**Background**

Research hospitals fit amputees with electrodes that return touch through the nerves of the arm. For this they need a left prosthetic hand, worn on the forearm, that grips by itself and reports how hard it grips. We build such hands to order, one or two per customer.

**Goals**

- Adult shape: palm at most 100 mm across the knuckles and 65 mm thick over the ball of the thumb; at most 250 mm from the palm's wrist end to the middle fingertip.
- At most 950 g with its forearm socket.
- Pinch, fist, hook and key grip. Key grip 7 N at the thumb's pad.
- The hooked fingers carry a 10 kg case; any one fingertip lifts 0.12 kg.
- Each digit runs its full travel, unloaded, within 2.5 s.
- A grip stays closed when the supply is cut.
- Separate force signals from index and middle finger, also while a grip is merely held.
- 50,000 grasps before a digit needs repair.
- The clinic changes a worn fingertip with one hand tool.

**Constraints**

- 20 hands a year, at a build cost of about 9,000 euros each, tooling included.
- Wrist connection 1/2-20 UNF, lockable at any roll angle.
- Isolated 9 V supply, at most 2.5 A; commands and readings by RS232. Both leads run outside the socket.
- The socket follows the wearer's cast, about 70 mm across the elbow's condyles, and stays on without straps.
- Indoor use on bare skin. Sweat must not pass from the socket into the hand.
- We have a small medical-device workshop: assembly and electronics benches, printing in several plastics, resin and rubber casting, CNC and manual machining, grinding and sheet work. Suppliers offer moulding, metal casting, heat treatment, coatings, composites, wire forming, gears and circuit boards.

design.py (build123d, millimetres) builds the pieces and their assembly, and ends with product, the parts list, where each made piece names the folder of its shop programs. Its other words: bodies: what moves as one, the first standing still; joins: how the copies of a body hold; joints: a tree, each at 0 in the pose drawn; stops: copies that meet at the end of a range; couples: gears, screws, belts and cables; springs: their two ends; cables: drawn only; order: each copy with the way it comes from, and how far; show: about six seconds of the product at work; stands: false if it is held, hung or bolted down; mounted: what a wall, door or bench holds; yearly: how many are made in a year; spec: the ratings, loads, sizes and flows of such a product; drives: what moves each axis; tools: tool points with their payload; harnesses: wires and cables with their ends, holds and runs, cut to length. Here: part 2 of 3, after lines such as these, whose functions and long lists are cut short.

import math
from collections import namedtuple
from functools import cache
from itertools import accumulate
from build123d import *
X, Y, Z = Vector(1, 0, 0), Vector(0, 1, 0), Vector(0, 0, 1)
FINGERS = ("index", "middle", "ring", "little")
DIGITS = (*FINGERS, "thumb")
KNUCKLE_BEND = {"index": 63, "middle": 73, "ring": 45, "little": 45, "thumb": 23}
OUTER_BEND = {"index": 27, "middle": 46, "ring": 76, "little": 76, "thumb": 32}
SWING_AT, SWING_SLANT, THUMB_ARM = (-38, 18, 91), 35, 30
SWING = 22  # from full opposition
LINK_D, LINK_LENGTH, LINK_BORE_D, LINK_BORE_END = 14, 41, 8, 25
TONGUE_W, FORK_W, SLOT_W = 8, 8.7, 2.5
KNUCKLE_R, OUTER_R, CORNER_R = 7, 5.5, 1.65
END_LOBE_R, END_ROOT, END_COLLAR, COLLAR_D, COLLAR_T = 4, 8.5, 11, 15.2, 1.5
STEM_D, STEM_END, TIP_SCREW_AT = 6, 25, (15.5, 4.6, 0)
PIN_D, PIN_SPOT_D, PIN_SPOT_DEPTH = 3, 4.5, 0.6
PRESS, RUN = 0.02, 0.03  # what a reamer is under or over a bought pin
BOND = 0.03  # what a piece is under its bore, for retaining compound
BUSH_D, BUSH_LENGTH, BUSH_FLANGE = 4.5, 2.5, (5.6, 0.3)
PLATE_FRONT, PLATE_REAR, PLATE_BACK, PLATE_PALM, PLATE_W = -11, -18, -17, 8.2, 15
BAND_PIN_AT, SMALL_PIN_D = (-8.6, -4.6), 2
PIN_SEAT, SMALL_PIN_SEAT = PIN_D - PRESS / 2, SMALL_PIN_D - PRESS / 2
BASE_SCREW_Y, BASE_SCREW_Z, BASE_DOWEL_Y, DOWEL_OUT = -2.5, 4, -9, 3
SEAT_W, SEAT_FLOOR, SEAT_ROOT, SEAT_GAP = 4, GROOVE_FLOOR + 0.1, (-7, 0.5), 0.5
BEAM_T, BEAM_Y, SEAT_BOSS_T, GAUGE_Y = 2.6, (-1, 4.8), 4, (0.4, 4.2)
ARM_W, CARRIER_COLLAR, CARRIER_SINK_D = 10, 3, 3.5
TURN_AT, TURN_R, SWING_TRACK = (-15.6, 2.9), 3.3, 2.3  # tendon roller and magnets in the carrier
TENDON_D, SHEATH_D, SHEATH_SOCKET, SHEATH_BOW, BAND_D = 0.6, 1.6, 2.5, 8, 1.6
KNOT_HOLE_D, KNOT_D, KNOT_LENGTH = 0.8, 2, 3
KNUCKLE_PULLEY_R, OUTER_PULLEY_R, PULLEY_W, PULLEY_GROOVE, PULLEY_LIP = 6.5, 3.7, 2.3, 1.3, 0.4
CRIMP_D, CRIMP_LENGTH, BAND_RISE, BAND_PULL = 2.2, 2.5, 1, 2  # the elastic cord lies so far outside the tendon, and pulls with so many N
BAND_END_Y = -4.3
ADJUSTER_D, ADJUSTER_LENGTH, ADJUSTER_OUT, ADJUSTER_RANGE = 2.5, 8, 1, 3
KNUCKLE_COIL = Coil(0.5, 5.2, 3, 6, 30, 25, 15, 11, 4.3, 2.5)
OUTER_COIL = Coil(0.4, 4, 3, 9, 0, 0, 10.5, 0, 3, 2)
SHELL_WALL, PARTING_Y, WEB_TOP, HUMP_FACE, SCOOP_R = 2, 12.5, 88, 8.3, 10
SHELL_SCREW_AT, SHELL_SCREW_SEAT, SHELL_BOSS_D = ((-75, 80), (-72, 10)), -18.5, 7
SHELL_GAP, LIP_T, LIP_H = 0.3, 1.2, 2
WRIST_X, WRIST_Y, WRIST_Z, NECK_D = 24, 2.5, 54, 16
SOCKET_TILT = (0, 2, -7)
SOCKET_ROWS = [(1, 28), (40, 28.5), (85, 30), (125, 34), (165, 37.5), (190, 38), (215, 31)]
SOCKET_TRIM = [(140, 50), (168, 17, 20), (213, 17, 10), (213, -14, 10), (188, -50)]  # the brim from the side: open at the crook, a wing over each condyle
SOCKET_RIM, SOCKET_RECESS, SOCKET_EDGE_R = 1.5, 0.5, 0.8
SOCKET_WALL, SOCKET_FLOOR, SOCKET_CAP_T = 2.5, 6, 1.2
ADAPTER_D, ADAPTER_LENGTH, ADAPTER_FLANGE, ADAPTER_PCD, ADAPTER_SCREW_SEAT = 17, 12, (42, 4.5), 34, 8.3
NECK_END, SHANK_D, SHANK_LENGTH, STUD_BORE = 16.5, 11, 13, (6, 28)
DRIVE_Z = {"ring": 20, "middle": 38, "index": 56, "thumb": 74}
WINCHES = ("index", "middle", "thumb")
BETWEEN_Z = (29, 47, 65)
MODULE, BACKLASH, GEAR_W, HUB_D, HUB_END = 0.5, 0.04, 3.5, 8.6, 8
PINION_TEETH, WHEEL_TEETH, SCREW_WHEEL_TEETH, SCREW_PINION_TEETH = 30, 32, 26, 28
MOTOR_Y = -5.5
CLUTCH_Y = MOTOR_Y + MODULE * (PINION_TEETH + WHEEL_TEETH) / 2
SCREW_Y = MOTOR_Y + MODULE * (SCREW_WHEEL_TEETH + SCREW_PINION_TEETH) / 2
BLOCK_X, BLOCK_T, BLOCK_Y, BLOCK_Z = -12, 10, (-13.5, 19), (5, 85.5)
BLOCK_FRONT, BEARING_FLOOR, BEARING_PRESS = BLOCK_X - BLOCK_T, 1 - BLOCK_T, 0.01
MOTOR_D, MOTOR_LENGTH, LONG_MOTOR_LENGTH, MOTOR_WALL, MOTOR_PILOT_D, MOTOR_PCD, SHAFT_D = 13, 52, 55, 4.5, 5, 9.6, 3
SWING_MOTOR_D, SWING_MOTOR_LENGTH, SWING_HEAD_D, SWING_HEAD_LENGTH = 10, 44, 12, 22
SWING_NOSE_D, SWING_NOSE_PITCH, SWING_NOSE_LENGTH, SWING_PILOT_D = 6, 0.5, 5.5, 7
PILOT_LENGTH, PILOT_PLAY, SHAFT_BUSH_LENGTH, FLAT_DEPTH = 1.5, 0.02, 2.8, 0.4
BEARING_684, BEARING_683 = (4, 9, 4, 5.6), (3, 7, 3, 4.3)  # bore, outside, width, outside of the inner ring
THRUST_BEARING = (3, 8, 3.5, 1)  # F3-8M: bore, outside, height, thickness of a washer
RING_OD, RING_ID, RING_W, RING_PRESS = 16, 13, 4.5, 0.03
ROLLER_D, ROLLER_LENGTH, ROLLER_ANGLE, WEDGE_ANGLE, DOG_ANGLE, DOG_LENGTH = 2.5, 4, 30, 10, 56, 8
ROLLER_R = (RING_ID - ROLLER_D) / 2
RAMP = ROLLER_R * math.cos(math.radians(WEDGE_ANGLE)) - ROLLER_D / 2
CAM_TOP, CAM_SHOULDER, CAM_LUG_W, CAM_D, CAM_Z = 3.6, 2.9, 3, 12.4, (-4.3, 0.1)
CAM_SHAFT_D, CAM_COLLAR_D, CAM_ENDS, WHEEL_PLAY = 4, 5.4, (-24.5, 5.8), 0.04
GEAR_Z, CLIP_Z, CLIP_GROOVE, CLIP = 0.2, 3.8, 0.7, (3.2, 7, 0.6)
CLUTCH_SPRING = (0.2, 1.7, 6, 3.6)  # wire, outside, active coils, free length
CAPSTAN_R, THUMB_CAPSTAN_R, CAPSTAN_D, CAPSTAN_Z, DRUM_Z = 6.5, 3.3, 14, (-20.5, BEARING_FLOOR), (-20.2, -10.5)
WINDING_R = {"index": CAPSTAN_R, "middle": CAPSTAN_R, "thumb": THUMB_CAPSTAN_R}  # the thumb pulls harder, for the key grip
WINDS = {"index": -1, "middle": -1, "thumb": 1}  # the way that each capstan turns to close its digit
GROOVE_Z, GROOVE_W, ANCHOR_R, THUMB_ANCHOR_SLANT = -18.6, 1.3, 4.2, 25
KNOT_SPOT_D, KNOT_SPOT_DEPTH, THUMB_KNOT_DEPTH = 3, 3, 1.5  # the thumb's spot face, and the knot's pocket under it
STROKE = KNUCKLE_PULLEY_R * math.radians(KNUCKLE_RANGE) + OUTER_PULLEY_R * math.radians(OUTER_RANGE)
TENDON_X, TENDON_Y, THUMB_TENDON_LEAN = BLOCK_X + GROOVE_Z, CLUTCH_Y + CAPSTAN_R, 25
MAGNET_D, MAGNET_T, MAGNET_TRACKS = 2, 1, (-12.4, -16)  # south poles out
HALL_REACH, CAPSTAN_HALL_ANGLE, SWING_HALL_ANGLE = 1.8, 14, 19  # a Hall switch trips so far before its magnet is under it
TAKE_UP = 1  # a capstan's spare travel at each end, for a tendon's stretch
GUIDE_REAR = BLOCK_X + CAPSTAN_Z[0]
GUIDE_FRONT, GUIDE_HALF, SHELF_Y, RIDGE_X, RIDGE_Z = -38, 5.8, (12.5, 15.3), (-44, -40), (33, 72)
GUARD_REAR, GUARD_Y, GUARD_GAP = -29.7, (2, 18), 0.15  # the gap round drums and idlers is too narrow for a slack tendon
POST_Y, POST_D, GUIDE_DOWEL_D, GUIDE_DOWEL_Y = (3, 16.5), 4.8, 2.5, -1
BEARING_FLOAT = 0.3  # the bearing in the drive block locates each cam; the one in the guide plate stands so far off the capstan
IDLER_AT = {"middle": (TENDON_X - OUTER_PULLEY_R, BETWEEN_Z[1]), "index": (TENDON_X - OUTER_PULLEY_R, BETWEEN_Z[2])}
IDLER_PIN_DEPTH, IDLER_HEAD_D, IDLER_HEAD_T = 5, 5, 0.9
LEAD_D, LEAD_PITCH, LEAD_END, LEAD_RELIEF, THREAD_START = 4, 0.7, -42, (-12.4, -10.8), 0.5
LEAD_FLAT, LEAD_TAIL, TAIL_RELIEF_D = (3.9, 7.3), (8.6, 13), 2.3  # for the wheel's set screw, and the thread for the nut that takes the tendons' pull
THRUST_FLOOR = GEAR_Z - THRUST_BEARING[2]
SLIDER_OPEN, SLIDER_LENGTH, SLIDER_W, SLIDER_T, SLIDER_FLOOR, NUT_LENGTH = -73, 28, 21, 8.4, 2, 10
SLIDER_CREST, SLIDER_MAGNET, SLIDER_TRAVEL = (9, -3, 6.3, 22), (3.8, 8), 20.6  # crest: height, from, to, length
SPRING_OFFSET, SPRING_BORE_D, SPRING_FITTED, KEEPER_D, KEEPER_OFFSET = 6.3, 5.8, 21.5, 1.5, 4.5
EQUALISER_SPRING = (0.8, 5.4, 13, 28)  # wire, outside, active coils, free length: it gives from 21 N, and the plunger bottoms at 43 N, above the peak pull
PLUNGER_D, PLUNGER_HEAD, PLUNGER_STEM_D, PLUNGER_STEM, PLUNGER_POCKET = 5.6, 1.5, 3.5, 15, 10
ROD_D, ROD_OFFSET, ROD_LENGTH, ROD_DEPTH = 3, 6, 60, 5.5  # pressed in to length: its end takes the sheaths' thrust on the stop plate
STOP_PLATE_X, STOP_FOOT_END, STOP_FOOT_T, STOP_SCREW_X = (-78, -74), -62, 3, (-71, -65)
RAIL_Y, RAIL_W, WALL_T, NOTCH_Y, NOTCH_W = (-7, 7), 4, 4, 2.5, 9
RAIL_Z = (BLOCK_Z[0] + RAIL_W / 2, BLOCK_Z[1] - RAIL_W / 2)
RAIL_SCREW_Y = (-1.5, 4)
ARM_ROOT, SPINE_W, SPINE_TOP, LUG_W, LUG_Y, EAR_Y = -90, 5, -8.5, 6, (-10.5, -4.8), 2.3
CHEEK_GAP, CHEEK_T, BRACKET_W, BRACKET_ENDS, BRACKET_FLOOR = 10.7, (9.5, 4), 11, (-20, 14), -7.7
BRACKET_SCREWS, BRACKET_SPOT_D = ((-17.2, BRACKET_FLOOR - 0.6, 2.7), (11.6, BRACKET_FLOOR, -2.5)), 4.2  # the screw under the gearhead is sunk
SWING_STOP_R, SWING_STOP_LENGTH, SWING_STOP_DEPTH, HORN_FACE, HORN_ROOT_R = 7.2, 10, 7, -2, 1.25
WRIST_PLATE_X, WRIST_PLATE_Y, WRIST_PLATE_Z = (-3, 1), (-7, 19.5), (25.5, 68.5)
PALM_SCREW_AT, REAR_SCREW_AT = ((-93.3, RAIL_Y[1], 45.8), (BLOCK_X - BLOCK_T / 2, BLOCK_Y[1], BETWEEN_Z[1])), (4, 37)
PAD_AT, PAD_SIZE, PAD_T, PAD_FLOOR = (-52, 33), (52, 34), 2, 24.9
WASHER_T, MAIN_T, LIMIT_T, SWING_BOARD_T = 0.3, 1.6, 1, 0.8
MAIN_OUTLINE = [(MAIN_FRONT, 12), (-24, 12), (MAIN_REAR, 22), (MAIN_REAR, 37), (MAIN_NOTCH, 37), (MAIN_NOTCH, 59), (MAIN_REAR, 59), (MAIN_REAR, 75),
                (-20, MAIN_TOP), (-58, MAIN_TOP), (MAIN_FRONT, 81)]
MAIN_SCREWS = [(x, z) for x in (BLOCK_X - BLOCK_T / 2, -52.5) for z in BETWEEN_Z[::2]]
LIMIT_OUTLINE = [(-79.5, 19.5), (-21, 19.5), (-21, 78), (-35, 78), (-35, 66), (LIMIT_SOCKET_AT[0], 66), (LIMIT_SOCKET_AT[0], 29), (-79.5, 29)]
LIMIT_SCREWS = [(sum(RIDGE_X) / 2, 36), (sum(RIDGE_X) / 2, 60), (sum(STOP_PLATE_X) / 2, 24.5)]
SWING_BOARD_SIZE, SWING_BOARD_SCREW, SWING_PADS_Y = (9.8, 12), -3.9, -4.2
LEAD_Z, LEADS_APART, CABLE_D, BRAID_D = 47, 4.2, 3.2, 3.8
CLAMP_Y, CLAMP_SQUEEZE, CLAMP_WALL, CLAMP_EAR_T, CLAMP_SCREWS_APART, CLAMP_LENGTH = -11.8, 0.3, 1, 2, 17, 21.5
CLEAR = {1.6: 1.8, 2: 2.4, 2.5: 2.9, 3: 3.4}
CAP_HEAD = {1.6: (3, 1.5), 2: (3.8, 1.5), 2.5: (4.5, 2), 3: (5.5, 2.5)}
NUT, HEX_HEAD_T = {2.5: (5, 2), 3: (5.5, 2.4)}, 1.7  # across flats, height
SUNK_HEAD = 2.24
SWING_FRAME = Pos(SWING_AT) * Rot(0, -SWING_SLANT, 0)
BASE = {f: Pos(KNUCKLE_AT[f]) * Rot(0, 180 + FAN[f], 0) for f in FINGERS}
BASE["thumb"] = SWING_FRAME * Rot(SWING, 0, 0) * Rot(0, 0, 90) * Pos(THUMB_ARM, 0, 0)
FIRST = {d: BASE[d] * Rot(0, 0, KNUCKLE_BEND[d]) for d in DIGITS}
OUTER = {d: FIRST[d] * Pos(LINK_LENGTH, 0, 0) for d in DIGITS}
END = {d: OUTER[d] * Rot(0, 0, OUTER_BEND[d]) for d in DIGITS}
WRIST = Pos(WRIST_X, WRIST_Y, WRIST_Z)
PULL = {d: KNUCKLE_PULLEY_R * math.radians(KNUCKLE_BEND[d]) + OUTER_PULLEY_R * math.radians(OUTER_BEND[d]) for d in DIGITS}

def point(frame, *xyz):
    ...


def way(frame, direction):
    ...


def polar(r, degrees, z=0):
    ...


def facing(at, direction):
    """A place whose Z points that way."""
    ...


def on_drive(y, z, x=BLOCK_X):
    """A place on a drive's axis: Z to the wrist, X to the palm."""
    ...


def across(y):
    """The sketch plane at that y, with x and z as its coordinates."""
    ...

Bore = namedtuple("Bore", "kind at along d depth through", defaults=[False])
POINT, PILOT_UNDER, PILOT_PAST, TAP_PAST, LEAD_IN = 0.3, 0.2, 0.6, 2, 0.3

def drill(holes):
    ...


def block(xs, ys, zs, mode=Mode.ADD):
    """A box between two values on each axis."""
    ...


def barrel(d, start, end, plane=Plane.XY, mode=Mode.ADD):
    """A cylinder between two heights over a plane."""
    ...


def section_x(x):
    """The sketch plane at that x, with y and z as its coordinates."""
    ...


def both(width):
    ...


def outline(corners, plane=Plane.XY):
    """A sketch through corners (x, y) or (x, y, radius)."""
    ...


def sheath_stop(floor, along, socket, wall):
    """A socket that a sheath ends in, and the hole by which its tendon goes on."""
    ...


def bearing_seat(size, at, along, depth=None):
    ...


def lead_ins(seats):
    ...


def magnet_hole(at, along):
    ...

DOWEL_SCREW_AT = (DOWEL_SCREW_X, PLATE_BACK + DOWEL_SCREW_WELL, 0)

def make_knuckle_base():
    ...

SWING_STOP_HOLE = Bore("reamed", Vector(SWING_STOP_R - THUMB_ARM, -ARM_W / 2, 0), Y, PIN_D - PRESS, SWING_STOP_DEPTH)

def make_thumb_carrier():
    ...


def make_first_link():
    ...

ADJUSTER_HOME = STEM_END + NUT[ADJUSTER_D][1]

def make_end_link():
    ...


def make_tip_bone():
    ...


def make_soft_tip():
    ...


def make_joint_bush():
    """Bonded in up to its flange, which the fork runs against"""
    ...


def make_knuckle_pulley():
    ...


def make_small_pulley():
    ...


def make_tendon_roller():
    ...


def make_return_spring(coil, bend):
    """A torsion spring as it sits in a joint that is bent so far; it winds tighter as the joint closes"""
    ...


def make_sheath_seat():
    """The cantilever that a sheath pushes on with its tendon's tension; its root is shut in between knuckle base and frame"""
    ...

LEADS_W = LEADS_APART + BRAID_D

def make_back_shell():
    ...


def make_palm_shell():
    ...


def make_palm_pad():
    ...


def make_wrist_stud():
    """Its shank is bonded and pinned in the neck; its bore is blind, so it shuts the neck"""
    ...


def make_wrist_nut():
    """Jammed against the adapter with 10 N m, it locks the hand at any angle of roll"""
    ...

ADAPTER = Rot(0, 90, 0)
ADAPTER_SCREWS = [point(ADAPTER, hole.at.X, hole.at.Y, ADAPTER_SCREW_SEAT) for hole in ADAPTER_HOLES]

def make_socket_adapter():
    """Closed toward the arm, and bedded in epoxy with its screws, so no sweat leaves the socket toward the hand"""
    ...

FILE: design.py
def forearm_form(wall=0):
    rows = [(x + (0 if k else SOCKET_FLOOR * wall / SOCKET_WALL), r - wall) for k, (x, r) in enumerate(SOCKET_ROWS)]
    with BuildPart() as form:
        with BuildSketch():
            with BuildLine():
                Spline(rows)
                Polyline(rows[-1], (rows[-1][0], 0), (rows[0][0], 0), rows[0])
            make_face()
        revolve(axis=Axis.X)
    return form.part


def make_socket():
    face, r = SOCKET_ROWS[0]
    with BuildPart() as cup:
        add(forearm_form())
        fillet(cup.edges().sort_by(Axis.X)[0], SOCKET_EDGE_R)
        barrel(2 * (r - SOCKET_RIM), face, face + SOCKET_RECESS + SOCKET_CAP_T, Plane.YZ, Mode.SUBTRACT)
        add(forearm_form(SOCKET_WALL), mode=Mode.SUBTRACT)
        extrude(outline([(0, 50), *SOCKET_TRIM, (0, -50)], Plane.XZ), 50, both=True, mode=Mode.INTERSECT)
    with BuildPart() as part:
        barrel(ADAPTER_FLANGE[0] + 2, 0, ADAPTER_LENGTH, Plane.YZ)  # the adapter's seat, square to the wrist
        add(Rot(SOCKET_TILT) * forearm_form(SOCKET_WALL / 2), mode=Mode.INTERSECT)
        add(Rot(SOCKET_TILT) * cup.part)
        barrel(ADAPTER_D + 0.3, -SOCKET_FLOOR, ADAPTER_LENGTH, Plane.YZ, Mode.SUBTRACT)
        for seat in ADAPTER_SCREWS:
            drill([Bore("bored", seat, -X, CAP_HEAD[3][0] + 0.5, ADAPTER_LENGTH), Bore("bored", seat, X, CLEAR[3], ADAPTER_LENGTH - ADAPTER_SCREW_SEAT)])
    return part.part


def make_socket_cap():
    """Lies inside the socket's rim, over the adapter's screws."""
    return sleeve(2 * (SOCKET_ROWS[0][1] - SOCKET_RIM) - SHELL_GAP, ADAPTER_D + 1.4, SOCKET_CAP_T)


# Frame
def wall_corner(finger, x, z, radius=2.1):
    p = point(BASE[finger], x, 0, z)
    return p.X, p.Z, radius


def swing_corner(along, up, radius=2.1):
    p = point(SWING_FRAME, along, 0, up)
    return p.X, p.Z, radius


WALL_INSIDE = PLATE_REAR - WALL_T
ARMS = [*((x, z, SPINE_W, (BLOCK_Y[0], SPINE_TOP)) for x, z in MAIN_SCREWS[2:]), *((x, z, LUG_W, LUG_Y) for x, z in SHELL_SCREW_AT)]
THUMB_TENDON_WAY = way(on_drive(0, 0), polar(1, 90 + THUMB_TENDON_LEAN))
THUMB_TENDON_START = point(on_drive(CLUTCH_Y, DRIVE_Z["thumb"]), polar(THUMB_CAPSTAN_R, 180 + THUMB_TENDON_LEAN, GROOVE_Z))
THUMB_STOP = THUMB_TENDON_START + THUMB_TENDON_WAY * 11.5
FRAME_HOLES = [*(Bore("drilled", point(BASE[f], PLATE_REAR, BASE_SCREW_Y, z), way(BASE[f], -X), CLEAR[2] - 0.2, WALL_T, True) for f in FINGERS for z in both(2 * BASE_SCREW_Z)),
               *(Bore("reamed", point(BASE[f], PLATE_REAR, BASE_DOWEL_Y, 0), way(BASE[f], -X), SMALL_PIN_SEAT, WALL_T, True) for f in FINGERS),
               *(Bore("tapped", (BLOCK_FRONT, y, z), -X, 2, 6.6) for y in RAIL_SCREW_Y for z in RAIL_Z),
               *(Bore("tapped", (x, BLOCK_Y[0], z), Y, 2, SPINE_TOP - BLOCK_Y[0], True) for x, z in MAIN_SCREWS[2:]),
               *(Bore("tapped", (x, LUG_Y[0], z), Y, 2, 4.6) for x, z in SHELL_SCREW_AT),
               *(Bore("tapped", point(SWING_FRAME, a, RAIL_Y[1] - SWING_AT[1], n), -Y, 2, RAIL_Y[1] - EAR_Y if a > 0 else 6.4, a > 0) for a, _, n in BRACKET_SCREWS),
               *(Bore("tapped", (x, RAIL_Y[1], RAIL_Z[0]), -Y, 2, 4) for x in STOP_SCREW_X),
               Bore("tapped", PALM_SCREW_AT[0], -Y, 2, 4.6), *sheath_stop(THUMB_STOP, -THUMB_TENDON_WAY, 3, 2)]


def make_palm_frame():
    low, high = BLOCK_Z
    front = [wall_corner("little", PLATE_REAR, 11), wall_corner("little", PLATE_REAR, -8.9), wall_corner("ring", PLATE_REAR, 9), wall_corner("ring", PLATE_REAR, -8.5),
             wall_corner("middle", PLATE_REAR, 8), wall_corner("middle", PLATE_REAR, -9.5), wall_corner("index", PLATE_REAR, 9), wall_corner("index", PLATE_REAR, -10)]
    inside = [wall_corner("index", WALL_INSIDE, -6.5), wall_corner("index", WALL_INSIDE, 11.5), wall_corner("middle", WALL_INSIDE, -8), wall_corner("middle", WALL_INSIDE, 7.5),
              wall_corner("ring", WALL_INSIDE, -8), wall_corner("ring", WALL_INSIDE, 7.5), wall_corner("little", WALL_INSIDE, -10), wall_corner("little", WALL_INSIDE, 7.5)]

    def onto(corner, neighbour, z, radius):
        return corner[0] + (neighbour[0] - corner[0]) * (z - corner[1]) / (neighbour[1] - corner[1]), z, radius

    plan = [(BLOCK_FRONT, low), onto(front[0], front[1], low, 3), *front[1:-1], onto(front[-1], front[-2], high, 3), (BLOCK_FRONT, high), (BLOCK_FRONT, high - RAIL_W),
            onto(inside[0], inside[1], high - RAIL_W, 0)[:2], *inside[1:-1], onto(inside[-1], inside[-2], low + RAIL_W, 0)[:2], (BLOCK_FRONT, low + RAIL_W)]
    with BuildPart() as part:
        extrude(outline(plan, across(RAIL_Y[1])), RAIL_Y[1] - BLOCK_Y[0])
        for zs in ((0, low + RAIL_W + 2), (high - RAIL_W - 2, 100)):
            block((-110, 0), (BLOCK_Y[0], RAIL_Y[0]), zs, Mode.SUBTRACT)
        with BuildSketch(across(RAIL_Y[1])):  # corner reliefs beside the screw heads
            with Locations(wall_corner("index", WALL_INSIDE - 2.05, -6.3)[:2], wall_corner("little", WALL_INSIDE - 2.05, 6.7)[:2]):
                Circle(2.1)
        extrude(amount=RAIL_Y[1] - BLOCK_Y[0], mode=Mode.SUBTRACT)
        for x, z, width, (back, top) in ARMS:  # spines that carry the board, and lugs that carry the back shell
            with BuildSketch(across(top)):
                with Locations(((x + ARM_ROOT) / 2, z)):
                    SlotCenterToCenter(x - ARM_ROOT, width)
                add(outline([*(corner[:2] for corner in front), (-120, high), (-120, low)]), mode=Mode.SUBTRACT)
            extrude(amount=top - back)
        ear = [(-48, high - 1), swing_corner(BRACKET_ENDS[1], 1), swing_corner(BRACKET_ENDS[1], -BRACKET_W / 2), (-23.5, high - 1)]
        extrude(outline(ear, across(RAIL_Y[1])), RAIL_Y[1] - EAR_Y)
        for finger in FINGERS[1:]:  # notches for the sheaths
            with BuildSketch(Plane(BASE[finger] * Pos(WALL_INSIDE - 1, NOTCH_Y))):
                Rectangle(WALL_T + 2, 10, align=Align.MIN)
            extrude(amount=NOTCH_W / 2, both=True, mode=Mode.SUBTRACT)
        drill(FRAME_HOLES)
    return part.part


def in_block(kind, y, z, side, d, depth, through=False):
    """A hole in the drive block from its rear face (side 1) or its front face (side -1)."""
    return Bore(kind, (BLOCK_X if side > 0 else BLOCK_FRONT, y, z), X * -side, d, depth, through)


MOTOR_SCREW_Z = [z + offset for z in DRIVE_Z.values() for offset in both(MOTOR_PCD)]
WRIST_POSTS = [(y, z) for y in POST_Y for z in BETWEEN_Z[::2]]
GUIDE_POSTS = [(POST_Y[0], z) for z in BETWEEN_Z[1:]]
MOTOR_WELLS = [in_block("bored", MOTOR_Y, z, -1, MOTOR_D + 0.2, BLOCK_T - MOTOR_WALL) for z in DRIVE_Z.values()]
BLOCK_SEATS = [*(in_block("bored", CLUTCH_Y, DRIVE_Z[d], 1, RING_OD, RING_W) for d in WINCHES),
               *(bearing_seat(BEARING_684, (BLOCK_X - RING_W, CLUTCH_Y, DRIVE_Z[d]), -X, -BEARING_FLOOR - RING_W) for d in WINCHES),
               in_block("bored", SCREW_Y, DRIVE_Z["ring"], 1, THRUST_BEARING[1] + 0.2, -THRUST_FLOOR),
               bearing_seat(BEARING_683, (BLOCK_FRONT, SCREW_Y, DRIVE_Z["ring"]), X, 2 * BEARING_683[2])]
BLOCK_HOLES = [*(in_block("reamed", MOTOR_Y, z, 1, MOTOR_PILOT_D, MOTOR_WALL, True) for z in DRIVE_Z.values()),
               *(in_block("drilled", CLUTCH_Y, DRIVE_Z[d], 1, 7.8, BLOCK_T, True) for d in WINCHES),
               in_block("drilled", SCREW_Y, DRIVE_Z["ring"], 1, 5.8, BLOCK_T, True),
               *(in_block("reamed", GUIDE_DOWEL_Y, z, -1, GUIDE_DOWEL_D - PRESS / 2, DOWEL_OUT + 0.3) for _, z in GUIDE_POSTS),
               in_block("reamed", SCREW_Y + ROD_OFFSET, DRIVE_Z["ring"], -1, ROD_D - PRESS, ROD_DEPTH + 0.8),
               *(in_block("drilled", MOTOR_Y, z, 1, CLEAR[1.6], MOTOR_WALL, True) for z in MOTOR_SCREW_Z),
               *(in_block("sunk", MOTOR_Y, z, 1, SUNK_HEAD * 1.6, 0) for z in MOTOR_SCREW_Z),
               *(in_block("drilled", y, z, 1, CLEAR[2] - 0.2, BLOCK_T, True) for y in RAIL_SCREW_Y for z in RAIL_Z),
               *(in_block("tapped", y, z, 1, 2.5, BLOCK_T, True) for y, z in WRIST_POSTS + GUIDE_POSTS[:1]),
               *(Bore("tapped", (x, BLOCK_Y[0], z), Y, 2, 4.7) for x, z in MAIN_SCREWS[:2]), Bore("tapped", PALM_SCREW_AT[1], -Y, 2, 4.6)]


def make_drive_block():
    (back, palm), (low, high) = BLOCK_Y, BLOCK_Z
    with BuildPart() as part:
        corners = [(back, low + 9, 8), (RAIL_Y[0], low, 2), (10, low, 5), (palm, low + 12, 8), (palm, high - 5, 6), (12, high, 6), (RAIL_Y[0], high, 2), (back, high - 7, 8)]
        extrude(outline(corners, section_x(BLOCK_FRONT)), BLOCK_T)
        drill(MOTOR_WELLS + BLOCK_SEATS + lead_ins(BLOCK_SEATS) + BLOCK_HOLES)
    return part.part


WRIST_SCREW_SEAT = WRIST_PLATE_X[1] - 1.5
CLAMP_SCREWS = [Vector(sum(WRIST_PLATE_X) / 2, CLAMP_Y, LEAD_Z + z) for z in both(CLAMP_SCREWS_APART)]
NECK_PIN_AT = (NECK_END - SHANK_LENGTH / 2, WRIST_Y - NECK_D / 2, WRIST_Z)
WRIST_HOLES = [*(Bore("bored", (WRIST_PLATE_X[1], y, z), -X, POST_D, WRIST_PLATE_X[1] - WRIST_SCREW_SEAT) for y, z in WRIST_POSTS),
               *(Bore("drilled", (BLOCK_X, y, z), X, CLEAR[2.5] - 0.2, WRIST_SCREW_SEAT - BLOCK_X, True) for y, z in WRIST_POSTS),
               Bore("tapped", (WRIST_PLATE_X[0], *REAR_SCREW_AT), X, 2, WRIST_PLATE_X[1] - WRIST_PLATE_X[0], True),
               Bore("reamed", (NECK_END, WRIST_Y, WRIST_Z), -X, SHANK_D, NECK_END - WRIST_PLATE_X[0], True),
               Bore("drilled", NECK_PIN_AT, Y, PIN_D, NECK_D, True), *(Bore("tapped", at, Y, 2, 4.7) for at in CLAMP_SCREWS)]


def make_wrist_plate():
    (back, palm), (low, high), (left, right) = WRIST_PLATE_Y, WRIST_PLATE_Z, (LEAD_Z + z for z in both(CLAMP_LENGTH))
    with BuildPart() as part:
        corners = [(back, low, 3), (palm, low, 3), (palm, high, 3), (back, high, 3), (back, right + 4, 6.5), (CLAMP_Y, right, 1), (CLAMP_Y, left, 1), (back, left - 4, 6.5)]
        extrude(outline(corners, section_x(WRIST_PLATE_X[0])), WRIST_PLATE_X[1] - WRIST_PLATE_X[0])
        for y, z in WRIST_POSTS:
            barrel(POST_D, BLOCK_X, WRIST_PLATE_X[0], Plane((0, y, z), Y, X))
        barrel(NECK_D, WRIST_PLATE_X[1], NECK_END, Plane((0, WRIST_Y, WRIST_Z), Y, X))
        drill(WRIST_HOLES)
    return part.part


CLAMP_HOLES = [Bore("drilled", at, -Y, CLEAR[2] - 0.2, CLAMP_EAR_T, True) for at in CLAMP_SCREWS]
CLAMP_GROOVES = [(LEAD_Z + z, d - CLAMP_SQUEEZE) for z, d in zip(both(LEADS_APART), (BRAID_D, CABLE_D))]


def make_cable_clamp():
    """A saddle that squeezes both leads against the wrist plate's edge."""
    flank, ear = LEADS_W / 2 + CLAMP_WALL, CLAMP_Y - CLAMP_EAR_T
    half = [(CLAMP_Y, CLAMP_LENGTH / 2), (ear, CLAMP_LENGTH / 2), (ear, flank, 1.25), (CLAMP_Y - BRAID_D - CLAMP_WALL, flank, 1.5)]
    with BuildPart() as part:
        corners = [(y, LEAD_Z + side * z, *rest) for side in (1, -1) for y, z, *rest in half[::side]]
        extrude(outline(corners, section_x(WRIST_PLATE_X[0])), WRIST_PLATE_X[1] - WRIST_PLATE_X[0])
        with BuildSketch(section_x(WRIST_PLATE_X[0])):
            for z, width in CLAMP_GROOVES:
                with Locations((CLAMP_Y, z)):
                    SlotOverall(2 * width, width)
        extrude(amount=WRIST_PLATE_X[1] - WRIST_PLATE_X[0], mode=Mode.SUBTRACT)
        drill(CLAMP_HOLES)
    return part.part


IDLER_POCKET_D = 2 * (OUTER_PULLEY_R + PULLEY_LIP + GUARD_GAP)
GUIDE_STOP = {f: Vector(RIDGE_X[0] + SHEATH_SOCKET, TENDON_Y, z + OUTER_PULLEY_R) for f, (x, z) in IDLER_AT.items()}
GUIDE_SEATS = [bearing_seat(BEARING_684, (GUIDE_REAR, CLUTCH_Y, DRIVE_Z[d]), -X, BEARING_684[2] + BEARING_FLOAT) for d in WINCHES]
GUIDE_HOLES = [*(Bore("drilled", (GUIDE_REAR, CLUTCH_Y, DRIVE_Z[d]), -X, 7.8, GUIDE_REAR - RIDGE_X[0], True) for d in WINCHES),
               *(Bore("drilled", (BLOCK_FRONT, y, z), -X, CLEAR[2.5] - 0.2, BLOCK_FRONT - GUIDE_FRONT, True) for y, z in GUIDE_POSTS),
               *(Bore("reamed", (x, SHELF_Y[1], z), -Y, PIN_D - PRESS, IDLER_PIN_DEPTH) for x, z in IDLER_AT.values()),
               *(Bore("tapped", (x, BLOCK_Y[1], z), -Y, 2, BLOCK_Y[1] - SHELF_Y[0], True) for x, z in LIMIT_SCREWS[:2]),
               *(Bore("reamed", (BLOCK_FRONT, GUIDE_DOWEL_Y, z), -X, GUIDE_DOWEL_D + PRESS, DOWEL_OUT + 0.3) for _, z in GUIDE_POSTS),
               *(hole for stop in GUIDE_STOP.values() for hole in sheath_stop(stop, X, SHEATH_SOCKET, 5.2))]


def make_guide_plate():
    (back, deck), low, high = GUARD_Y, DRIVE_Z["middle"] - GUIDE_HALF, DRIVE_Z["thumb"] + GUIDE_HALF
    with BuildPart() as part:
        extrude(outline([(back, low, 2), (deck, low), (deck, high, 2), (back, high, 2)], section_x(GUIDE_FRONT)), GUARD_REAR - GUIDE_FRONT)
        with BuildSketch(section_x(GUIDE_FRONT)):  # posts, each with a screw and a dowel
            with Locations(*(((y + GUIDE_DOWEL_Y) / 2, z) for y, z in GUIDE_POSTS)):
                SlotCenterToCenter(POST_Y[0] - GUIDE_DOWEL_Y, POST_D)
        extrude(amount=BLOCK_FRONT - GUIDE_FRONT)
        block((RIDGE_X[0], GUIDE_FRONT), (SHELF_Y[0], deck), (low, RIDGE_Z[1]))
        block(RIDGE_X, (deck, BLOCK_Y[1]), (low, RIDGE_Z[1]))
        with BuildSketch(section_x(GUIDE_REAR)):  # cups that cover the capstans' grooves, and the tendons' ways out of them
            with Locations(*((CLUTCH_Y, DRIVE_Z[d]) for d in WINCHES)):
                Circle(CAPSTAN_D / 2 + GUARD_GAP)
            for finger, (_, z) in IDLER_AT.items():
                add(outline([(SHELF_Y[1], DRIVE_Z[finger] + 1.5), (SHELF_Y[1], z, CORNER_R), (deck + 1, z), (deck + 1, DRIVE_Z[finger] + 1.5)]))
            with Locations((CLUTCH_Y, DRIVE_Z["thumb"] + 2.5)):
                Rectangle(CAPSTAN_D, CAPSTAN_D, align=(Align.MAX, Align.MIN))
        extrude(amount=GUARD_REAR - GUIDE_REAR, mode=Mode.SUBTRACT)
        with BuildSketch(across(deck)):  # pockets that cover the idlers' grooves
            with Locations(*((x - 0.5, z) for x, z in IDLER_AT.values())):
                SlotCenterToCenter(1, IDLER_POCKET_D)
        extrude(amount=deck - SHELF_Y[1], mode=Mode.SUBTRACT)
        drill(GUIDE_SEATS + lead_ins(GUIDE_SEATS) + GUIDE_HOLES)
    return part.part


SLIDER_STOP = {f: Vector(STOP_PLATE_X[0] + SHEATH_SOCKET, SCREW_Y, DRIVE_Z["ring"] + offset) for f, offset in zip(("little", "ring"), both(2 * SPRING_OFFSET))}
STOP_HOLES = [*(hole for stop in SLIDER_STOP.values() for hole in sheath_stop(stop, X, SHEATH_SOCKET, 1.5)),
              Bore("bored", (STOP_PLATE_X[1], SCREW_Y + ROD_OFFSET, DRIVE_Z["ring"]), -X, ROD_D + 0.1, STOP_PLATE_X[1] - (BLOCK_FRONT + ROD_DEPTH - ROD_LENGTH)),
              *(Bore("drilled", (x, RAIL_Y[1] + STOP_FOOT_T, RAIL_Z[0]), -Y, CLEAR[2] - 0.2, STOP_FOOT_T, True) for x in STOP_SCREW_X),
              Bore("tapped", (LIMIT_SCREWS[2][0], BLOCK_Y[1], LIMIT_SCREWS[2][1]), -Y, 2, 4.4)]


def make_stop_plate():
    low, foot, middle = BLOCK_Z[0], RAIL_Y[1] + STOP_FOOT_T, DRIVE_Z["ring"]
    with BuildPart() as part:
        corners = [(RAIL_Y[1], low), (foot, low), (foot, low + 6, 2.1), (BLOCK_Y[1], middle - 2, 2), (BLOCK_Y[1], middle + SLIDER_W / 2, 2),
                   (SCREW_Y - 3, middle + SLIDER_W / 2, 2), (SCREW_Y - 3, low + 7.5, 1), (RAIL_Y[1], low + 5, 2.1)]
        extrude(outline(corners, section_x(STOP_PLATE_X[0])), STOP_PLATE_X[1] - STOP_PLATE_X[0])
        block((STOP_PLATE_X[1], STOP_FOOT_END), (RAIL_Y[1], foot), (low, low + RAIL_W))
        drill(STOP_HOLES)
    return part.part


SWING_FACE, BRACKET_FOOT = -CHEEK_GAP / 2 - CHEEK_T[0], RAIL_Y[1] - SWING_AT[1]
BRACKET_SEATS = [Bore("bored", (SWING_FACE, 0, 0), X, SWING_PILOT_D, PILOT_LENGTH + 0.2)]
BRACKET_HOLES = [Bore("reamed", (SWING_FACE, 0, 0), X, BUSH_D, CHEEK_GAP + sum(CHEEK_T), True),  # a bush in each cheek carries the thumb
                 Bore("tapped", (SWING_FACE, 0, 0), X, SWING_NOSE_D, SWING_NOSE_LENGTH + 0.4),
                 *(Bore("drilled", (a, BRACKET_FLOOR, n), -Y, CLEAR[2] - 0.2, BRACKET_FLOOR - BRACKET_FOOT, True) for a, _, n in BRACKET_SCREWS),
                 *(Bore("bored", (a, BRACKET_FLOOR, n), -Y, BRACKET_SPOT_D, BRACKET_FLOOR - seat) for a, seat, n in BRACKET_SCREWS[:1]),
                 Bore("tapped", (0, BRACKET_FOOT, SWING_BOARD_SCREW), Y, 1.6, BRACKET_FLOOR - BRACKET_FOOT, True)]


def make_swing_bracket():
    r = BRACKET_W / 2
    with BuildPart() as part:
        block(BRACKET_ENDS, (BRACKET_FOOT, BRACKET_FLOOR), both(BRACKET_W))
        for start, thickness in zip((SWING_FACE, CHEEK_GAP / 2), CHEEK_T):
            block((start, start + thickness), (BRACKET_FOOT, 0), both(BRACKET_W))
            barrel(BRACKET_W, start, start + thickness, Plane.YZ)
        with BuildSketch(section_x(CHEEK_GAP / 2)) as horns:  # the far cheek's stops for the carrier's pin
            add(outline([(-r, -r), (HUMP_FACE, -r), (HUMP_FACE, HORN_FACE), (HORN_FACE, HORN_FACE), (HORN_FACE, HUMP_FACE), (-r, HUMP_FACE)]))
            Circle(r)
            fillet(horns.vertices().sort_by_distance((0, 0, 0))[:2], HORN_ROOT_R)
        extrude(amount=CHEEK_T[1])
        with BuildSketch(across(BRACKET_FLOOR)):  # way for the board's wires
            with Locations((0, BRACKET_W / 2)):
                RectangleRounded(8, 6.6, 2.1)
        extrude(amount=BRACKET_FLOOR - BRACKET_FOOT, mode=Mode.SUBTRACT)
        drill(BRACKET_SEATS + lead_ins(BRACKET_SEATS) + BRACKET_HOLES)
    return part.part


# Gears, clutch and capstan
def gear_outline(teeth):
    """Involute teeth of 20 degrees, the first on X."""
    pitch, pressure = MODULE * teeth / 2, math.radians(20)
    base, root, tip = pitch * math.cos(pressure), pitch - 1.25 * MODULE, pitch + MODULE

    def half(r):
        roll = math.acos(min(base / r, 1))
        return math.degrees((math.pi * MODULE / 2 - BACKLASH) / (2 * pitch) + math.tan(pressure) - pressure - math.tan(roll) + roll)

    with BuildSketch() as sketch:
        with BuildLine():
            for middle in (360 * k / teeth for k in range(teeth)):
                for side in (-1, 1):
                    ThreePointArc(*(polar(r, middle + side * half(r)) for r in (root, pitch, tip)))
                ThreePointArc(*(polar(tip, middle + side * half(tip)) for side in (-1, 0, 1)))
                ThreePointArc(*(polar(root, middle + a) for a in (half(root), 180 / teeth, 360 / teeth - half(root))))
        make_face()
    return sketch.sketch


SET_SCREW_Z = (GEAR_Z + GEAR_W + HUB_END) / 2
HUB_HOLE = Bore("tapped", (HUB_D / 2, 0, SET_SCREW_Z), -X, 2.5, HUB_D / 2, True)


def hub_gear(teeth):
    with BuildPart() as part:
        extrude(Pos(0, 0, GEAR_Z) * gear_outline(teeth), GEAR_W)
        barrel(HUB_D, GEAR_Z + GEAR_W, HUB_END)
        Hole(SHAFT_D / 2)
        drill([HUB_HOLE])
    return part.part


def make_motor_pinion():
    return hub_gear(PINION_TEETH)


def make_screw_wheel():
    return hub_gear(SCREW_WHEEL_TEETH)


def make_screw_pinion():
    return hub_gear(SCREW_PINION_TEETH)


def make_shaft_bush():
    """Carries a gearhead's shaft close behind its pinion, in the bore that centres the gearhead."""
    with BuildPart() as part:
        barrel(MOTOR_PILOT_D - BOND, -SHAFT_BUSH_LENGTH, 0)
        chamfer(part.edges().sort_by(Axis.Z)[0], LEAD_IN)
        Hole((SHAFT_D + RUN) / 2)
    return part.part


def around_cam(angle):
    """The four angles that lie so far to each side of the cam's two crests."""
    return [crest + side * angle for crest in (90, 270) for side in (-1, 1)]


DOG_HOLES = [Bore("reamed", polar(ROLLER_R, a, GEAR_Z + GEAR_W), -Z, SMALL_PIN_SEAT, GEAR_W, True) for a in around_cam(DOG_ANGLE)]


def make_clutch_wheel():
    """Runs free on the cam's shaft. Its four pins nudge the rollers loose along their whole length, then push the cam's lugs."""
    with BuildPart() as part:
        extrude(Pos(0, 0, GEAR_Z) * gear_outline(WHEEL_TEETH), GEAR_W)
        Hole(CAM_SHAFT_D / 2)
        drill(DOG_HOLES)
    return part.part


def make_clutch_ring():
    with BuildPart() as part:
        barrel(RING_OD + RING_PRESS, -RING_W, 0)
        chamfer(part.edges().sort_by(Axis.Z)[0], LEAD_IN)
        Hole(RING_ID / 2)
    return part.part


CAPSTAN_SCREW_Z = sum(MAGNET_TRACKS) / 2
CAM_FLAT = (CAPSTAN_SCREW_Z - 2.2, CAPSTAN_SCREW_Z + 2.2)

def make_clutch_cam():
    """Output shaft of the clutch. A pull on the tendon wedges two rollers between its ramps and the ring."""
    lean = math.radians(ROLLER_ANGLE - WEDGE_ANGLE)
    quarter = [(CAM_D, CAM_LUG_W / 2), (CAM_SHOULDER, CAM_LUG_W / 2, 1.25), (CAM_SHOULDER, (RAMP - CAM_SHOULDER * math.sin(lean)) / math.cos(lean)),
               ((RAMP - CAM_TOP * math.cos(lean)) / math.sin(lean), CAM_TOP)]
    upper = quarter + [(-x, *rest) for x, *rest in quarter[::-1]]
    with BuildPart() as part:
        barrel(CAM_D, *CAM_Z)
        extrude(outline(upper + [(-x, -y, *rest) for x, y, *rest in upper]), RING_W + 1, both=True, mode=Mode.INTERSECT)
        barrel(CAM_COLLAR_D, BEARING_FLOOR + BEARING_684[2], CAM_Z[0])
        barrel(CAM_SHAFT_D, CAM_ENDS[0], CAM_Z[0])
        barrel(CAM_SHAFT_D - WHEEL_PLAY, CAM_Z[1], CAM_ENDS[1])
        chamfer([part.edges().sort_by(Axis.Z)[end] for end in (0, -1)], LEAD_IN)
        barrel(CAM_D, CLIP_Z, CLIP_Z + CLIP_GROOVE, mode=Mode.SUBTRACT)  # DIN 6799
        barrel(CLIP[0], CLIP_Z, CLIP_Z + CLIP_GROOVE)
        block((CAM_SHAFT_D / 2 - FLAT_DEPTH, CAM_D), both(CAM_D), CAM_FLAT, Mode.SUBTRACT)
    return part.part


def capstan_magnets(digit):
    """The magnets that mark the open and the shut digit."""
    angle = WINDS[digit] * (math.degrees((STROKE / 2 + TAKE_UP) / WINDING_R[digit]) + CAPSTAN_HALL_ANGLE)
    return [(polar(CAPSTAN_D / 2, a, z), polar(-1, a)) for a, z in zip((angle, -angle), MAGNET_TRACKS)]


def anchor(digit):
    """Where the tendon's knot bears in its pocket, and the way from there to the groove: through its floor, or, for the thumb, through its flank."""
    if digit != "thumb":
        return Vector(-ANCHOR_R, 0, GROOVE_Z), -Y
    along = way(Rot(THUMB_ANCHOR_SLANT, 0, 0), -Y)
    return Vector(THUMB_CAPSTAN_R + 0.2, 0, GROOVE_Z + GROOVE_W / 2) - along * 3.8, along


def knot_spot_face():
    """The flat on which the thumb's slanted pocket starts square."""
    at, along = anchor("thumb")
    return [Bore("bored", at - along * (THUMB_KNOT_DEPTH + KNOT_SPOT_DEPTH), along, KNOT_SPOT_D, KNOT_SPOT_DEPTH)]


def anchor_holes(digit):
    at, along = anchor(digit)
    depth = THUMB_KNOT_DEPTH if digit == "thumb" else CAPSTAN_D / 2
    return [Bore("bored", at - along * depth, along, KNOT_D, depth), Bore("drilled", at, along, KNOT_HOLE_D, 5, True)]


def capstan_holes(digit):
    return [Bore("tapped", (CAPSTAN_D / 2, 0, CAPSTAN_SCREW_Z), -X, 3, CAPSTAN_D / 2, True), *(magnet_hole(*magnet) for magnet in capstan_magnets(digit))]


def tendon_drum(digit):
    groove = [GROOVE_Z + z for z in both(GROOVE_W)]
    with BuildPart() as part:
        barrel(CAPSTAN_D, *DRUM_Z)
        barrel(CAPSTAN_D + 1, *groove, mode=Mode.SUBTRACT)
        barrel(2 * WINDING_R[digit] - TENDON_D, *groove)
        barrel(CAM_COLLAR_D, *CAPSTAN_Z)
        barrel(CAM_SHAFT_D, *CAPSTAN_Z, mode=Mode.SUBTRACT)
        if digit == "thumb":
            drill(knot_spot_face())
        drill(anchor_holes(digit) + capstan_holes(digit))
    return part.part


def make_capstan():
    return tendon_drum("index")


def make_thumb_capstan():
    return tendon_drum("thumb")


IDLER_GAP = 2 * (TENDON_Y - SHELF_Y[1])


def make_idler_pin():
    with BuildPart() as part:
        barrel(PIN_D, -IDLER_PIN_DEPTH, IDLER_GAP)
        barrel(IDLER_HEAD_D, IDLER_GAP, IDLER_GAP + IDLER_HEAD_T)
        chamfer(part.edges().sort_by(Axis.Z)[0], LEAD_IN)
    return part.part


# Lead screw and equaliser
def make_lead_screw():
    with BuildPart() as part:
        barrel(LEAD_D, LEAD_END, LEAD_RELIEF[0])
        barrel(LEAD_D, LEAD_RELIEF[1], -BLOCK_T)
        barrel(SHAFT_D, LEAD_RELIEF[0], LEAD_FLAT[1])
        barrel(TAIL_RELIEF_D, LEAD_FLAT[1], LEAD_TAIL[0])
        barrel(SHAFT_D, *LEAD_TAIL)
        chamfer(part.edges().sort_by(Axis.Z)[0], THREAD_START)
        chamfer(part.edges().sort_by(Axis.Z)[-1], LEAD_IN)
        block((SHAFT_D / 2 - FLAT_DEPTH, LEAD_D), both(LEAD_D), LEAD_FLAT, Mode.SUBTRACT)
    return part.part


PLUNGER_AT = SLIDER_FLOOR + SPRING_FITTED
KEEPER_AT = PLUNGER_AT + PLUNGER_HEAD + KEEPER_D / 2
SLIDER_HOLES = [*(hole for y in both(2 * SPRING_OFFSET) for hole in (Bore("bored", (0, y, SLIDER_LENGTH), -Z, SPRING_BORE_D, SLIDER_LENGTH - SLIDER_FLOOR),
                                                                     Bore("drilled", (0, y, 0), Z, 1.2, SLIDER_FLOOR, True))),
                *(Bore("drilled", (SLIDER_T / 2, y, KEEPER_AT), -X, KEEPER_D, SLIDER_T, True) for y in both(2 * KEEPER_OFFSET)),
                Bore("drilled", (0, 0, 0), Z, LEAD_D + 0.2, SLIDER_LENGTH - NUT_LENGTH), Bore("tapped", (0, 0, SLIDER_LENGTH), -Z, LEAD_D, NUT_LENGTH, True),
                Bore("drilled", (ROD_OFFSET, 0, 0), Z, ROD_D + 0.1, SLIDER_CREST[3], True), magnet_hole((SLIDER_CREST[0], *SLIDER_MAGNET), -X)]


def make_slider():
    with BuildPart() as part:
        with BuildSketch():
            SlotOverall(SLIDER_W, SLIDER_T, rotation=90)
        extrude(amount=SLIDER_LENGTH)
        height, low, high, length = SLIDER_CREST
        extrude(outline([(0, low), (height, low, 2), (height, high, 0.8), (0, high)]), length)
        drill(SLIDER_HOLES)
    return part.part


PLUNGER_HOLES = [Bore("bored", (0, 0, PLUNGER_HEAD), -Z, KNOT_D, PLUNGER_POCKET),
                 Bore("drilled", (0, 0, -PLUNGER_STEM), Z, KNOT_HOLE_D, PLUNGER_STEM + PLUNGER_HEAD - PLUNGER_POCKET, True)]


def make_plunger():
    with BuildPart() as part:
        barrel(PLUNGER_D, 0, PLUNGER_HEAD)
        barrel(PLUNGER_STEM_D, -PLUNGER_STEM, 0)
        chamfer(part.edges().sort_by(Axis.Z)[0], LEAD_IN)
        drill(PLUNGER_HOLES)
    return part.part


def sleeve(outside, inside, length):
    with BuildPart() as part:
        barrel(outside, 0, length)
        Hole(inside / 2)
    return part.part


CLUTCH_SPRING_FITTED = 2 * ROLLER_R * math.sin(math.radians(ROLLER_ANGLE)) - ROLLER_D


def make_clutch_spring():
    return sleeve(CLUTCH_SPRING[1], CLUTCH_SPRING[1] - 2 * CLUTCH_SPRING[0], CLUTCH_SPRING_FITTED)


def make_equaliser_spring():
    return sleeve(EQUALISER_SPRING[1], EQUALISER_SPRING[1] - 2 * EQUALISER_SPRING[0], SPRING_FITTED)


# Boards
SWING_OUTLINE = [(SWING_BOARD_SIZE[0] * x / 2, SWING_BOARD_SIZE[1] * y / 2) for x, y in ((-1, -1), (1, -1), (1, 1), (-1, 1))]


def bare_board(corners, thickness, holes, d):
    with BuildPart() as part:
        extrude(outline([(x, y, 1) for x, y in corners]), thickness)
        with Locations(*holes):
            Hole(d / 2)
    return part.part


def make_main_board():
    return bare_board(MAIN_OUTLINE, MAIN_T, MAIN_SCREWS, 2.2)


def make_limit_board():
    return bare_board(LIMIT_OUTLINE, LIMIT_T, LIMIT_SCREWS, 2.2)


def make_swing_board():
    return bare_board(SWING_OUTLINE, SWING_BOARD_T, [(0, -SWING_BOARD_SCREW)], CLEAR[1.6])


# Bought parts
def make_gearmotor(length):
    """Motor, planetary head and encoder; the mounting face is at Z = 0."""
    with BuildPart() as part:
        barrel(MOTOR_D, -length, 0)
        barrel(MOTOR_PILOT_D - PILOT_PLAY, 0, PILOT_LENGTH)
        barrel(SHAFT_D + 0.04, -5, PILOT_LENGTH, mode=Mode.SUBTRACT)
        drill([Bore("bored", (0, y, 0), -Z, 1.6, 4) for y in both(MOTOR_PCD)])
    return part.part


def make_swing_gearmotor():
    with BuildPart() as part:
        barrel(SWING_MOTOR_D, -SWING_MOTOR_LENGTH, 0)
        barrel(SWING_HEAD_D, -SWING_HEAD_LENGTH, 0)
        barrel(SWING_PILOT_D - PILOT_PLAY, 0, PILOT_LENGTH)
        barrel(SWING_NOSE_D, 0, SWING_NOSE_LENGTH)
        barrel(SHAFT_D + 0.04, -5, SWING_NOSE_LENGTH, mode=Mode.SUBTRACT)
    return part.part


def make_motor_shaft(length, flat):
    with BuildPart() as part:
        barrel(SHAFT_D, -5, length)
        block((SHAFT_D / 2 - FLAT_DEPTH, SHAFT_D), both(SHAFT_D), flat, Mode.SUBTRACT)
    return part.part


def key_socket(top, across_flats, depth):
    with BuildSketch(Plane.XY.offset(top)) as flats:
        RegularPolygon(across_flats / 2, 6, major_radius=False)
    extrude(flats.sketch, -depth, mode=Mode.SUBTRACT)


def make_cap_screw(d, length):
    with BuildPart() as part:
        barrel(d, -length, 0)
        barrel(CAP_HEAD[d][0], 0, d)
        chamfer([part.edges().sort_by(Axis.Z)[end] for end in (0, -1)], 0.1 * d)
        key_socket(d, CAP_HEAD[d][1], 0.55 * d)
    return part.part


def make_sunk_screw(d, length):
    with BuildPart() as part:
        barrel(d, -length, 0)
        Cone(d / 2, SUNK_HEAD * d / 2, (SUNK_HEAD - 1) * d / 2, align=(Align.CENTER, Align.CENTER, Align.MAX))
        key_socket(0, 0.9, 0.7)
    return part.part


def make_set_screw(d, length):
    with BuildPart() as part:
        barrel(d, -length, 0)
        chamfer(part.edges().sort_by(Axis.Z)[0], 0.12 * d)
        key_socket(0, d / 2, 0.4 * length)
    return part.part


def hexagon(across_flats, height):
    with BuildSketch() as flats:
        RegularPolygon(across_flats / 2, 6, major_radius=False)
    extrude(flats.sketch, height)


def make_nut(d, collar=0):
    """With a collar, it has a nylon insert."""
    across_flats, height = NUT[d]
    with BuildPart() as part:
        hexagon(across_flats, height)
        barrel(across_flats - 0.5, 0, height + collar)
        Hole(d / 2)
    return part.part


def make_vented_screw():
    with BuildPart() as part:
        hexagon(NUT[ADJUSTER_D][0], HEX_HEAD_T)
        barrel(ADJUSTER_D, -ADJUSTER_LENGTH, 0)
        Hole(KNOT_HOLE_D / 2)
    return part.part


def make_dowel(d, length):
    with BuildPart() as part:
        barrel(d, 0, length)
        chamfer(part.edges().filter_by(GeomType.CIRCLE), 0.1 * d)
    return part.part


def make_inner_ring(size):
    return sleeve(size[3], size[0], size[2])


def make_outer_ring(size):
    return sleeve(size[1], size[3] + 0.35, size[2])


def make_thrust_washer():
    bore, outside, _, washer = THRUST_BEARING
    return sleeve(outside, bore + 0.2, washer)


def make_thrust_race():
    """The shaft's washer with the ring of balls."""
    bore, outside, height, washer = THRUST_BEARING
    with BuildPart() as part:
        barrel(outside - 0.2, washer + 0.05, height)
        Hole(bore / 2)
    return part.part


def make_e_clip():
    with BuildPart() as part:
        add(sleeve(CLIP[1], CLIP[0], CLIP[2]))
        block((0, CLIP[1]), both(0.85 * CLIP[0]), (0, CLIP[2]), Mode.SUBTRACT)
    return part.part


def make_strain_gauge():
    with BuildPart() as part:
        block((SEAT_FLOOR, SEAT_FLOOR + 1.2), GAUGE_Y, both(2.2))  # with its solder tabs under a bead of sealant
    return part.part


# Where the copies lie
WINCH_ANGLE = {d: WINDS[d] * math.degrees((PULL[d] - STROKE / 2) / WINDING_R[d]) for d in WINCHES}
CLUTCH = {d: on_drive(CLUTCH_Y, DRIVE_Z[d]) for d in WINCHES}
WINCH = {d: CLUTCH[d] * Rot(0, 0, WINCH_ANGLE[d]) for d in WINCHES}
MOTOR = {d: on_drive(MOTOR_Y, z) for d, z in DRIVE_Z.items()}
ROTOR = {d: MOTOR[d] * Rot(0, 0, 180 + 180 / PINION_TEETH - WINCH_ANGLE[d] * WHEEL_TEETH / PINION_TEETH) for d in WINCHES}
ROTOR["ring"] = MOTOR["ring"] * Rot(0, 0, 180 + 180 / SCREW_PINION_TEETH)
MOTOR_FACE = Pos(0, 0, -MOTOR_WALL)
LEAD = on_drive(SCREW_Y, DRIVE_Z["ring"])
SLIDER = on_drive(SCREW_Y, DRIVE_Z["ring"], SLIDER_OPEN + PULL["ring"])
SPRING_BORE = {f: SLIDER * Pos(0, y, 0) for f, y in zip(("little", "ring"), both(2 * SPRING_OFFSET))}
SWING_AXIS = SWING_FRAME * Rot(0, 90, 0)
SWING_SHAFT = SWING_AXIS * Rot(0, 0, 180 + SWING)
CAM_BEARINGS = [CLUTCH[d] * Pos(0, 0, z) for z in (BEARING_FLOOR, CAM_ENDS[0] - BEARING_FLOAT) for d in WINCHES]
SMALL_BEARINGS = [LEAD * Pos(0, 0, z - BLOCK_T) for z in (BEARING_683[2], 0)]
SENSING = ("index", "middle")
TONGUES = [frame[d] for d in DIGITS for frame in (BASE, OUTER)]
PLUNGER_FLOOR = PLUNGER_AT + PLUNGER_HEAD - PLUNGER_HOLES[0].depth
MAIN_Y, LIMIT_Y = BLOCK_Y[0] - WASHER_T, BLOCK_Y[1] + WASHER_T + LIMIT_T
SPRING_NAME = {**{d: d.capitalize() for d in DIGITS}, "little": "Ring"}


def in_hole(at, along):
    return facing(Vector(at) + along * 0.2, along)


if __name__ == "__main__":
    knuckle_base, first_link, end_link, tip_bone, soft_tip = make_knuckle_base(), make_first_link(), make_end_link(), make_tip_bone(), make_soft_tip()
    joint_bush, knuckle_pulley, small_pulley, sheath_seat = make_joint_bush(), make_knuckle_pulley(), make_small_pulley(), make_sheath_seat()
    knuckle_spring = {d: make_return_spring(KNUCKLE_COIL, KNUCKLE_BEND[d]) for d in DRIVE_Z}
    outer_spring = {d: make_return_spring(OUTER_COIL, OUTER_BEND[d]) for d in DRIVE_Z}
    motor_pinion, clutch_wheel, clutch_ring, clutch_cam = make_motor_pinion(), make_clutch_wheel(), make_clutch_ring(), make_clutch_cam()
    clutch_spring, capstan, idler_pin, plunger, equaliser_spring = make_clutch_spring(), make_capstan(), make_idler_pin(), make_plunger(), make_equaliser_spring()
    gearmotor, motor_shaft = make_gearmotor(MOTOR_LENGTH), make_motor_shaft(MOTOR_WALL + HUB_END, (MOTOR_WALL, MOTOR_WALL + HUB_END))
    dowel = {size: make_dowel(*size) for size in ((3, 14), (GUIDE_DOWEL_D, 6), (2, 6), (2, 8), (2, 10), (1.5, 8), (ROLLER_D, ROLLER_LENGTH), (MAGNET_D, MAGNET_T))}
    cap = {size: make_cap_screw(*size) for size in ((1.6, 3), (1.6, 4), (2, 5), (2, 6), (2, 8), (2, 12), (2, 16), (2.5, 16), (2.5, 20), (3, 8))}
    inner, outer = ({size: make(size) for size in (BEARING_683, BEARING_684)} for make in (make_inner_ring, make_outer_ring))
    motor_screw, gear_screw, hub_screw, e_clip = make_sunk_screw(1.6, 8), make_set_screw(2.5, 3), make_set_screw(3, 4), make_e_clip()
    dowel_screw, adjuster, adjuster_nut = make_set_screw(2, 4), make_vented_screw(), make_nut(ADJUSTER_D)
    shaft_bush, washer, gauge = make_shaft_bush(), sleeve(5, 2.2, WASHER_T), make_strain_gauge()
    magnet, cord_crimp = dowel[MAGNET_D, MAGNET_T], sleeve(CRIMP_D, BAND_D, CRIMP_LENGTH)
    assembly = Compound(children=[
        Pos() * make_palm_frame(),  # Palm frame-1
        Pos() * make_back_shell(),  # Back shell-1
        Pos() * make_palm_shell(),  # Palm shell-1
        Location(across(PAD_FLOOR + PAD_T)) * Pos(PAD_AT) * make_palm_pad(),  # Palm pad-1
        Pos() * make_wrist_plate(),  # Wrist plate-1
        Pos(NECK_END, WRIST_Y, WRIST_Z) * ADAPTER * make_wrist_stud(),  # Wrist stud-1
        facing(NECK_PIN_AT, Y) * make_dowel(PIN_D, NECK_D),  # Stud pin-1
        WRIST * ADAPTER * make_wrist_nut(),  # Wrist nut-1
        WRIST * ADAPTER * make_socket_adapter(),  # Socket adapter-1
        *[WRIST * facing(seat, -X) * cap[3, 8] for seat in ADAPTER_SCREWS],  # Adapter screw
        WRIST * make_socket(),  # Socket-1
        WRIST * Rot(SOCKET_TILT) * Pos(SOCKET_ROWS[0][0] + SOCKET_RECESS, 0, 0) * ADAPTER * make_socket_cap(),  # Socket cap-1
        *[BASE[f] * knuckle_base for f in FINGERS],  # Knuckle base
        BASE["thumb"] * make_thumb_carrier(),  # Thumb carrier-1
        *[FIRST[d] * first_link for d in DIGITS],  # First link
        *[END[d] * end_link for d in DIGITS],  # End link
        *[END[d] * tip_bone for d in DIGITS],  # Tip bone
        *[END[d] * soft_tip for d in DIGITS],  # Soft tip
        *[END[d] * facing(TIP_SCREW_AT, Y) * cap[1.6, 4] for d in DIGITS],  # Tip screw
        *[tongue * facing(side * TONGUE_W / 2, -side) * joint_bush for tongue in TONGUES for side in (Z, -Z)],  # Joint bush
        *[SWING_FRAME * facing(side * CHEEK_GAP / 2, side) * joint_bush for side in (-X, X)],  # Joint bush
        *[tongue * Pos(0, 0, -LINK_D / 2) * dowel[3, 14] for tongue in TONGUES],  # Joint pin
        *[BASE[d] * knuckle_pulley for d in DIGITS],  # Knuckle pulley
        *[OUTER[d] * small_pulley for d in DIGITS],  # Small pulley
        *[facing((x, TENDON_Y, z), Y) * small_pulley for x, z in IDLER_AT.values()],  # Small pulley
        BASE["index"] * knuckle_spring["index"],  # Index knuckle spring-1
        BASE["middle"] * knuckle_spring["middle"],  # Middle knuckle spring-1
        *[BASE[f] * knuckle_spring["ring"] for f in FINGERS[2:]],  # Ring knuckle spring
        BASE["thumb"] * knuckle_spring["thumb"],  # Thumb knuckle spring-1
        OUTER["index"] * outer_spring["index"],  # Index outer spring-1
        OUTER["middle"] * outer_spring["middle"],  # Middle outer spring-1
        *[OUTER[f] * outer_spring["ring"] for f in FINGERS[2:]],  # Ring outer spring
        OUTER["thumb"] * outer_spring["thumb"],  # Thumb outer spring-1
        *[BASE[d] * Pos(*BAND_PIN_AT, -TONGUE_W / 2) * dowel[2, 8] for d in DIGITS],  # Band pin
        *[END[d] * facing((ADJUSTER_HOME + ADJUSTER_OUT, 0, 0), X) * adjuster for d in DIGITS],  # Tendon adjuster
        *[END[d] * facing((STEM_END, 0, 0), X) * adjuster_nut for d in DIGITS],  # Adjuster nut
        *[END[d] * facing((END_COLLAR, BAND_END_Y, 0), X) * cord_crimp for d in DIGITS],  # Cord crimp
        *[BASE[f] * sheath_seat for f in FINGERS],  # Sheath seat
        *[BASE[f] * gauge for f in SENSING],  # Strain gauge
        *[BASE[f] * facing((PLATE_REAR + DOWEL_OUT, BASE_DOWEL_Y, 0), -X) * dowel[2, 6] for f in FINGERS],  # Base dowel
        *[BASE[f] * facing(DOWEL_SCREW_AT, -Y) * dowel_screw for f in FINGERS],  # Dowel screw
        *[BASE[f] * facing((WALL_INSIDE, BASE_SCREW_Y, z), -X) * cap[2, 8] for f in FINGERS for z in both(2 * BASE_SCREW_Z)],  # Base screw
        BASE["thumb"] * Pos(TURN_AT) * make_tendon_roller(),  # Tendon roller-1
        BASE["thumb"] * Pos(*TURN_AT, -ARM_W / 2) * dowel[2, 10],  # Roller pin-1
        BASE["thumb"] * facing(SWING_STOP_HOLE.at + Y * SWING_STOP_DEPTH, -Y) * make_dowel(PIN_D, SWING_STOP_LENGTH),  # Swing stop pin-1
        SWING_FRAME * make_swing_bracket(),  # Swing bracket-1
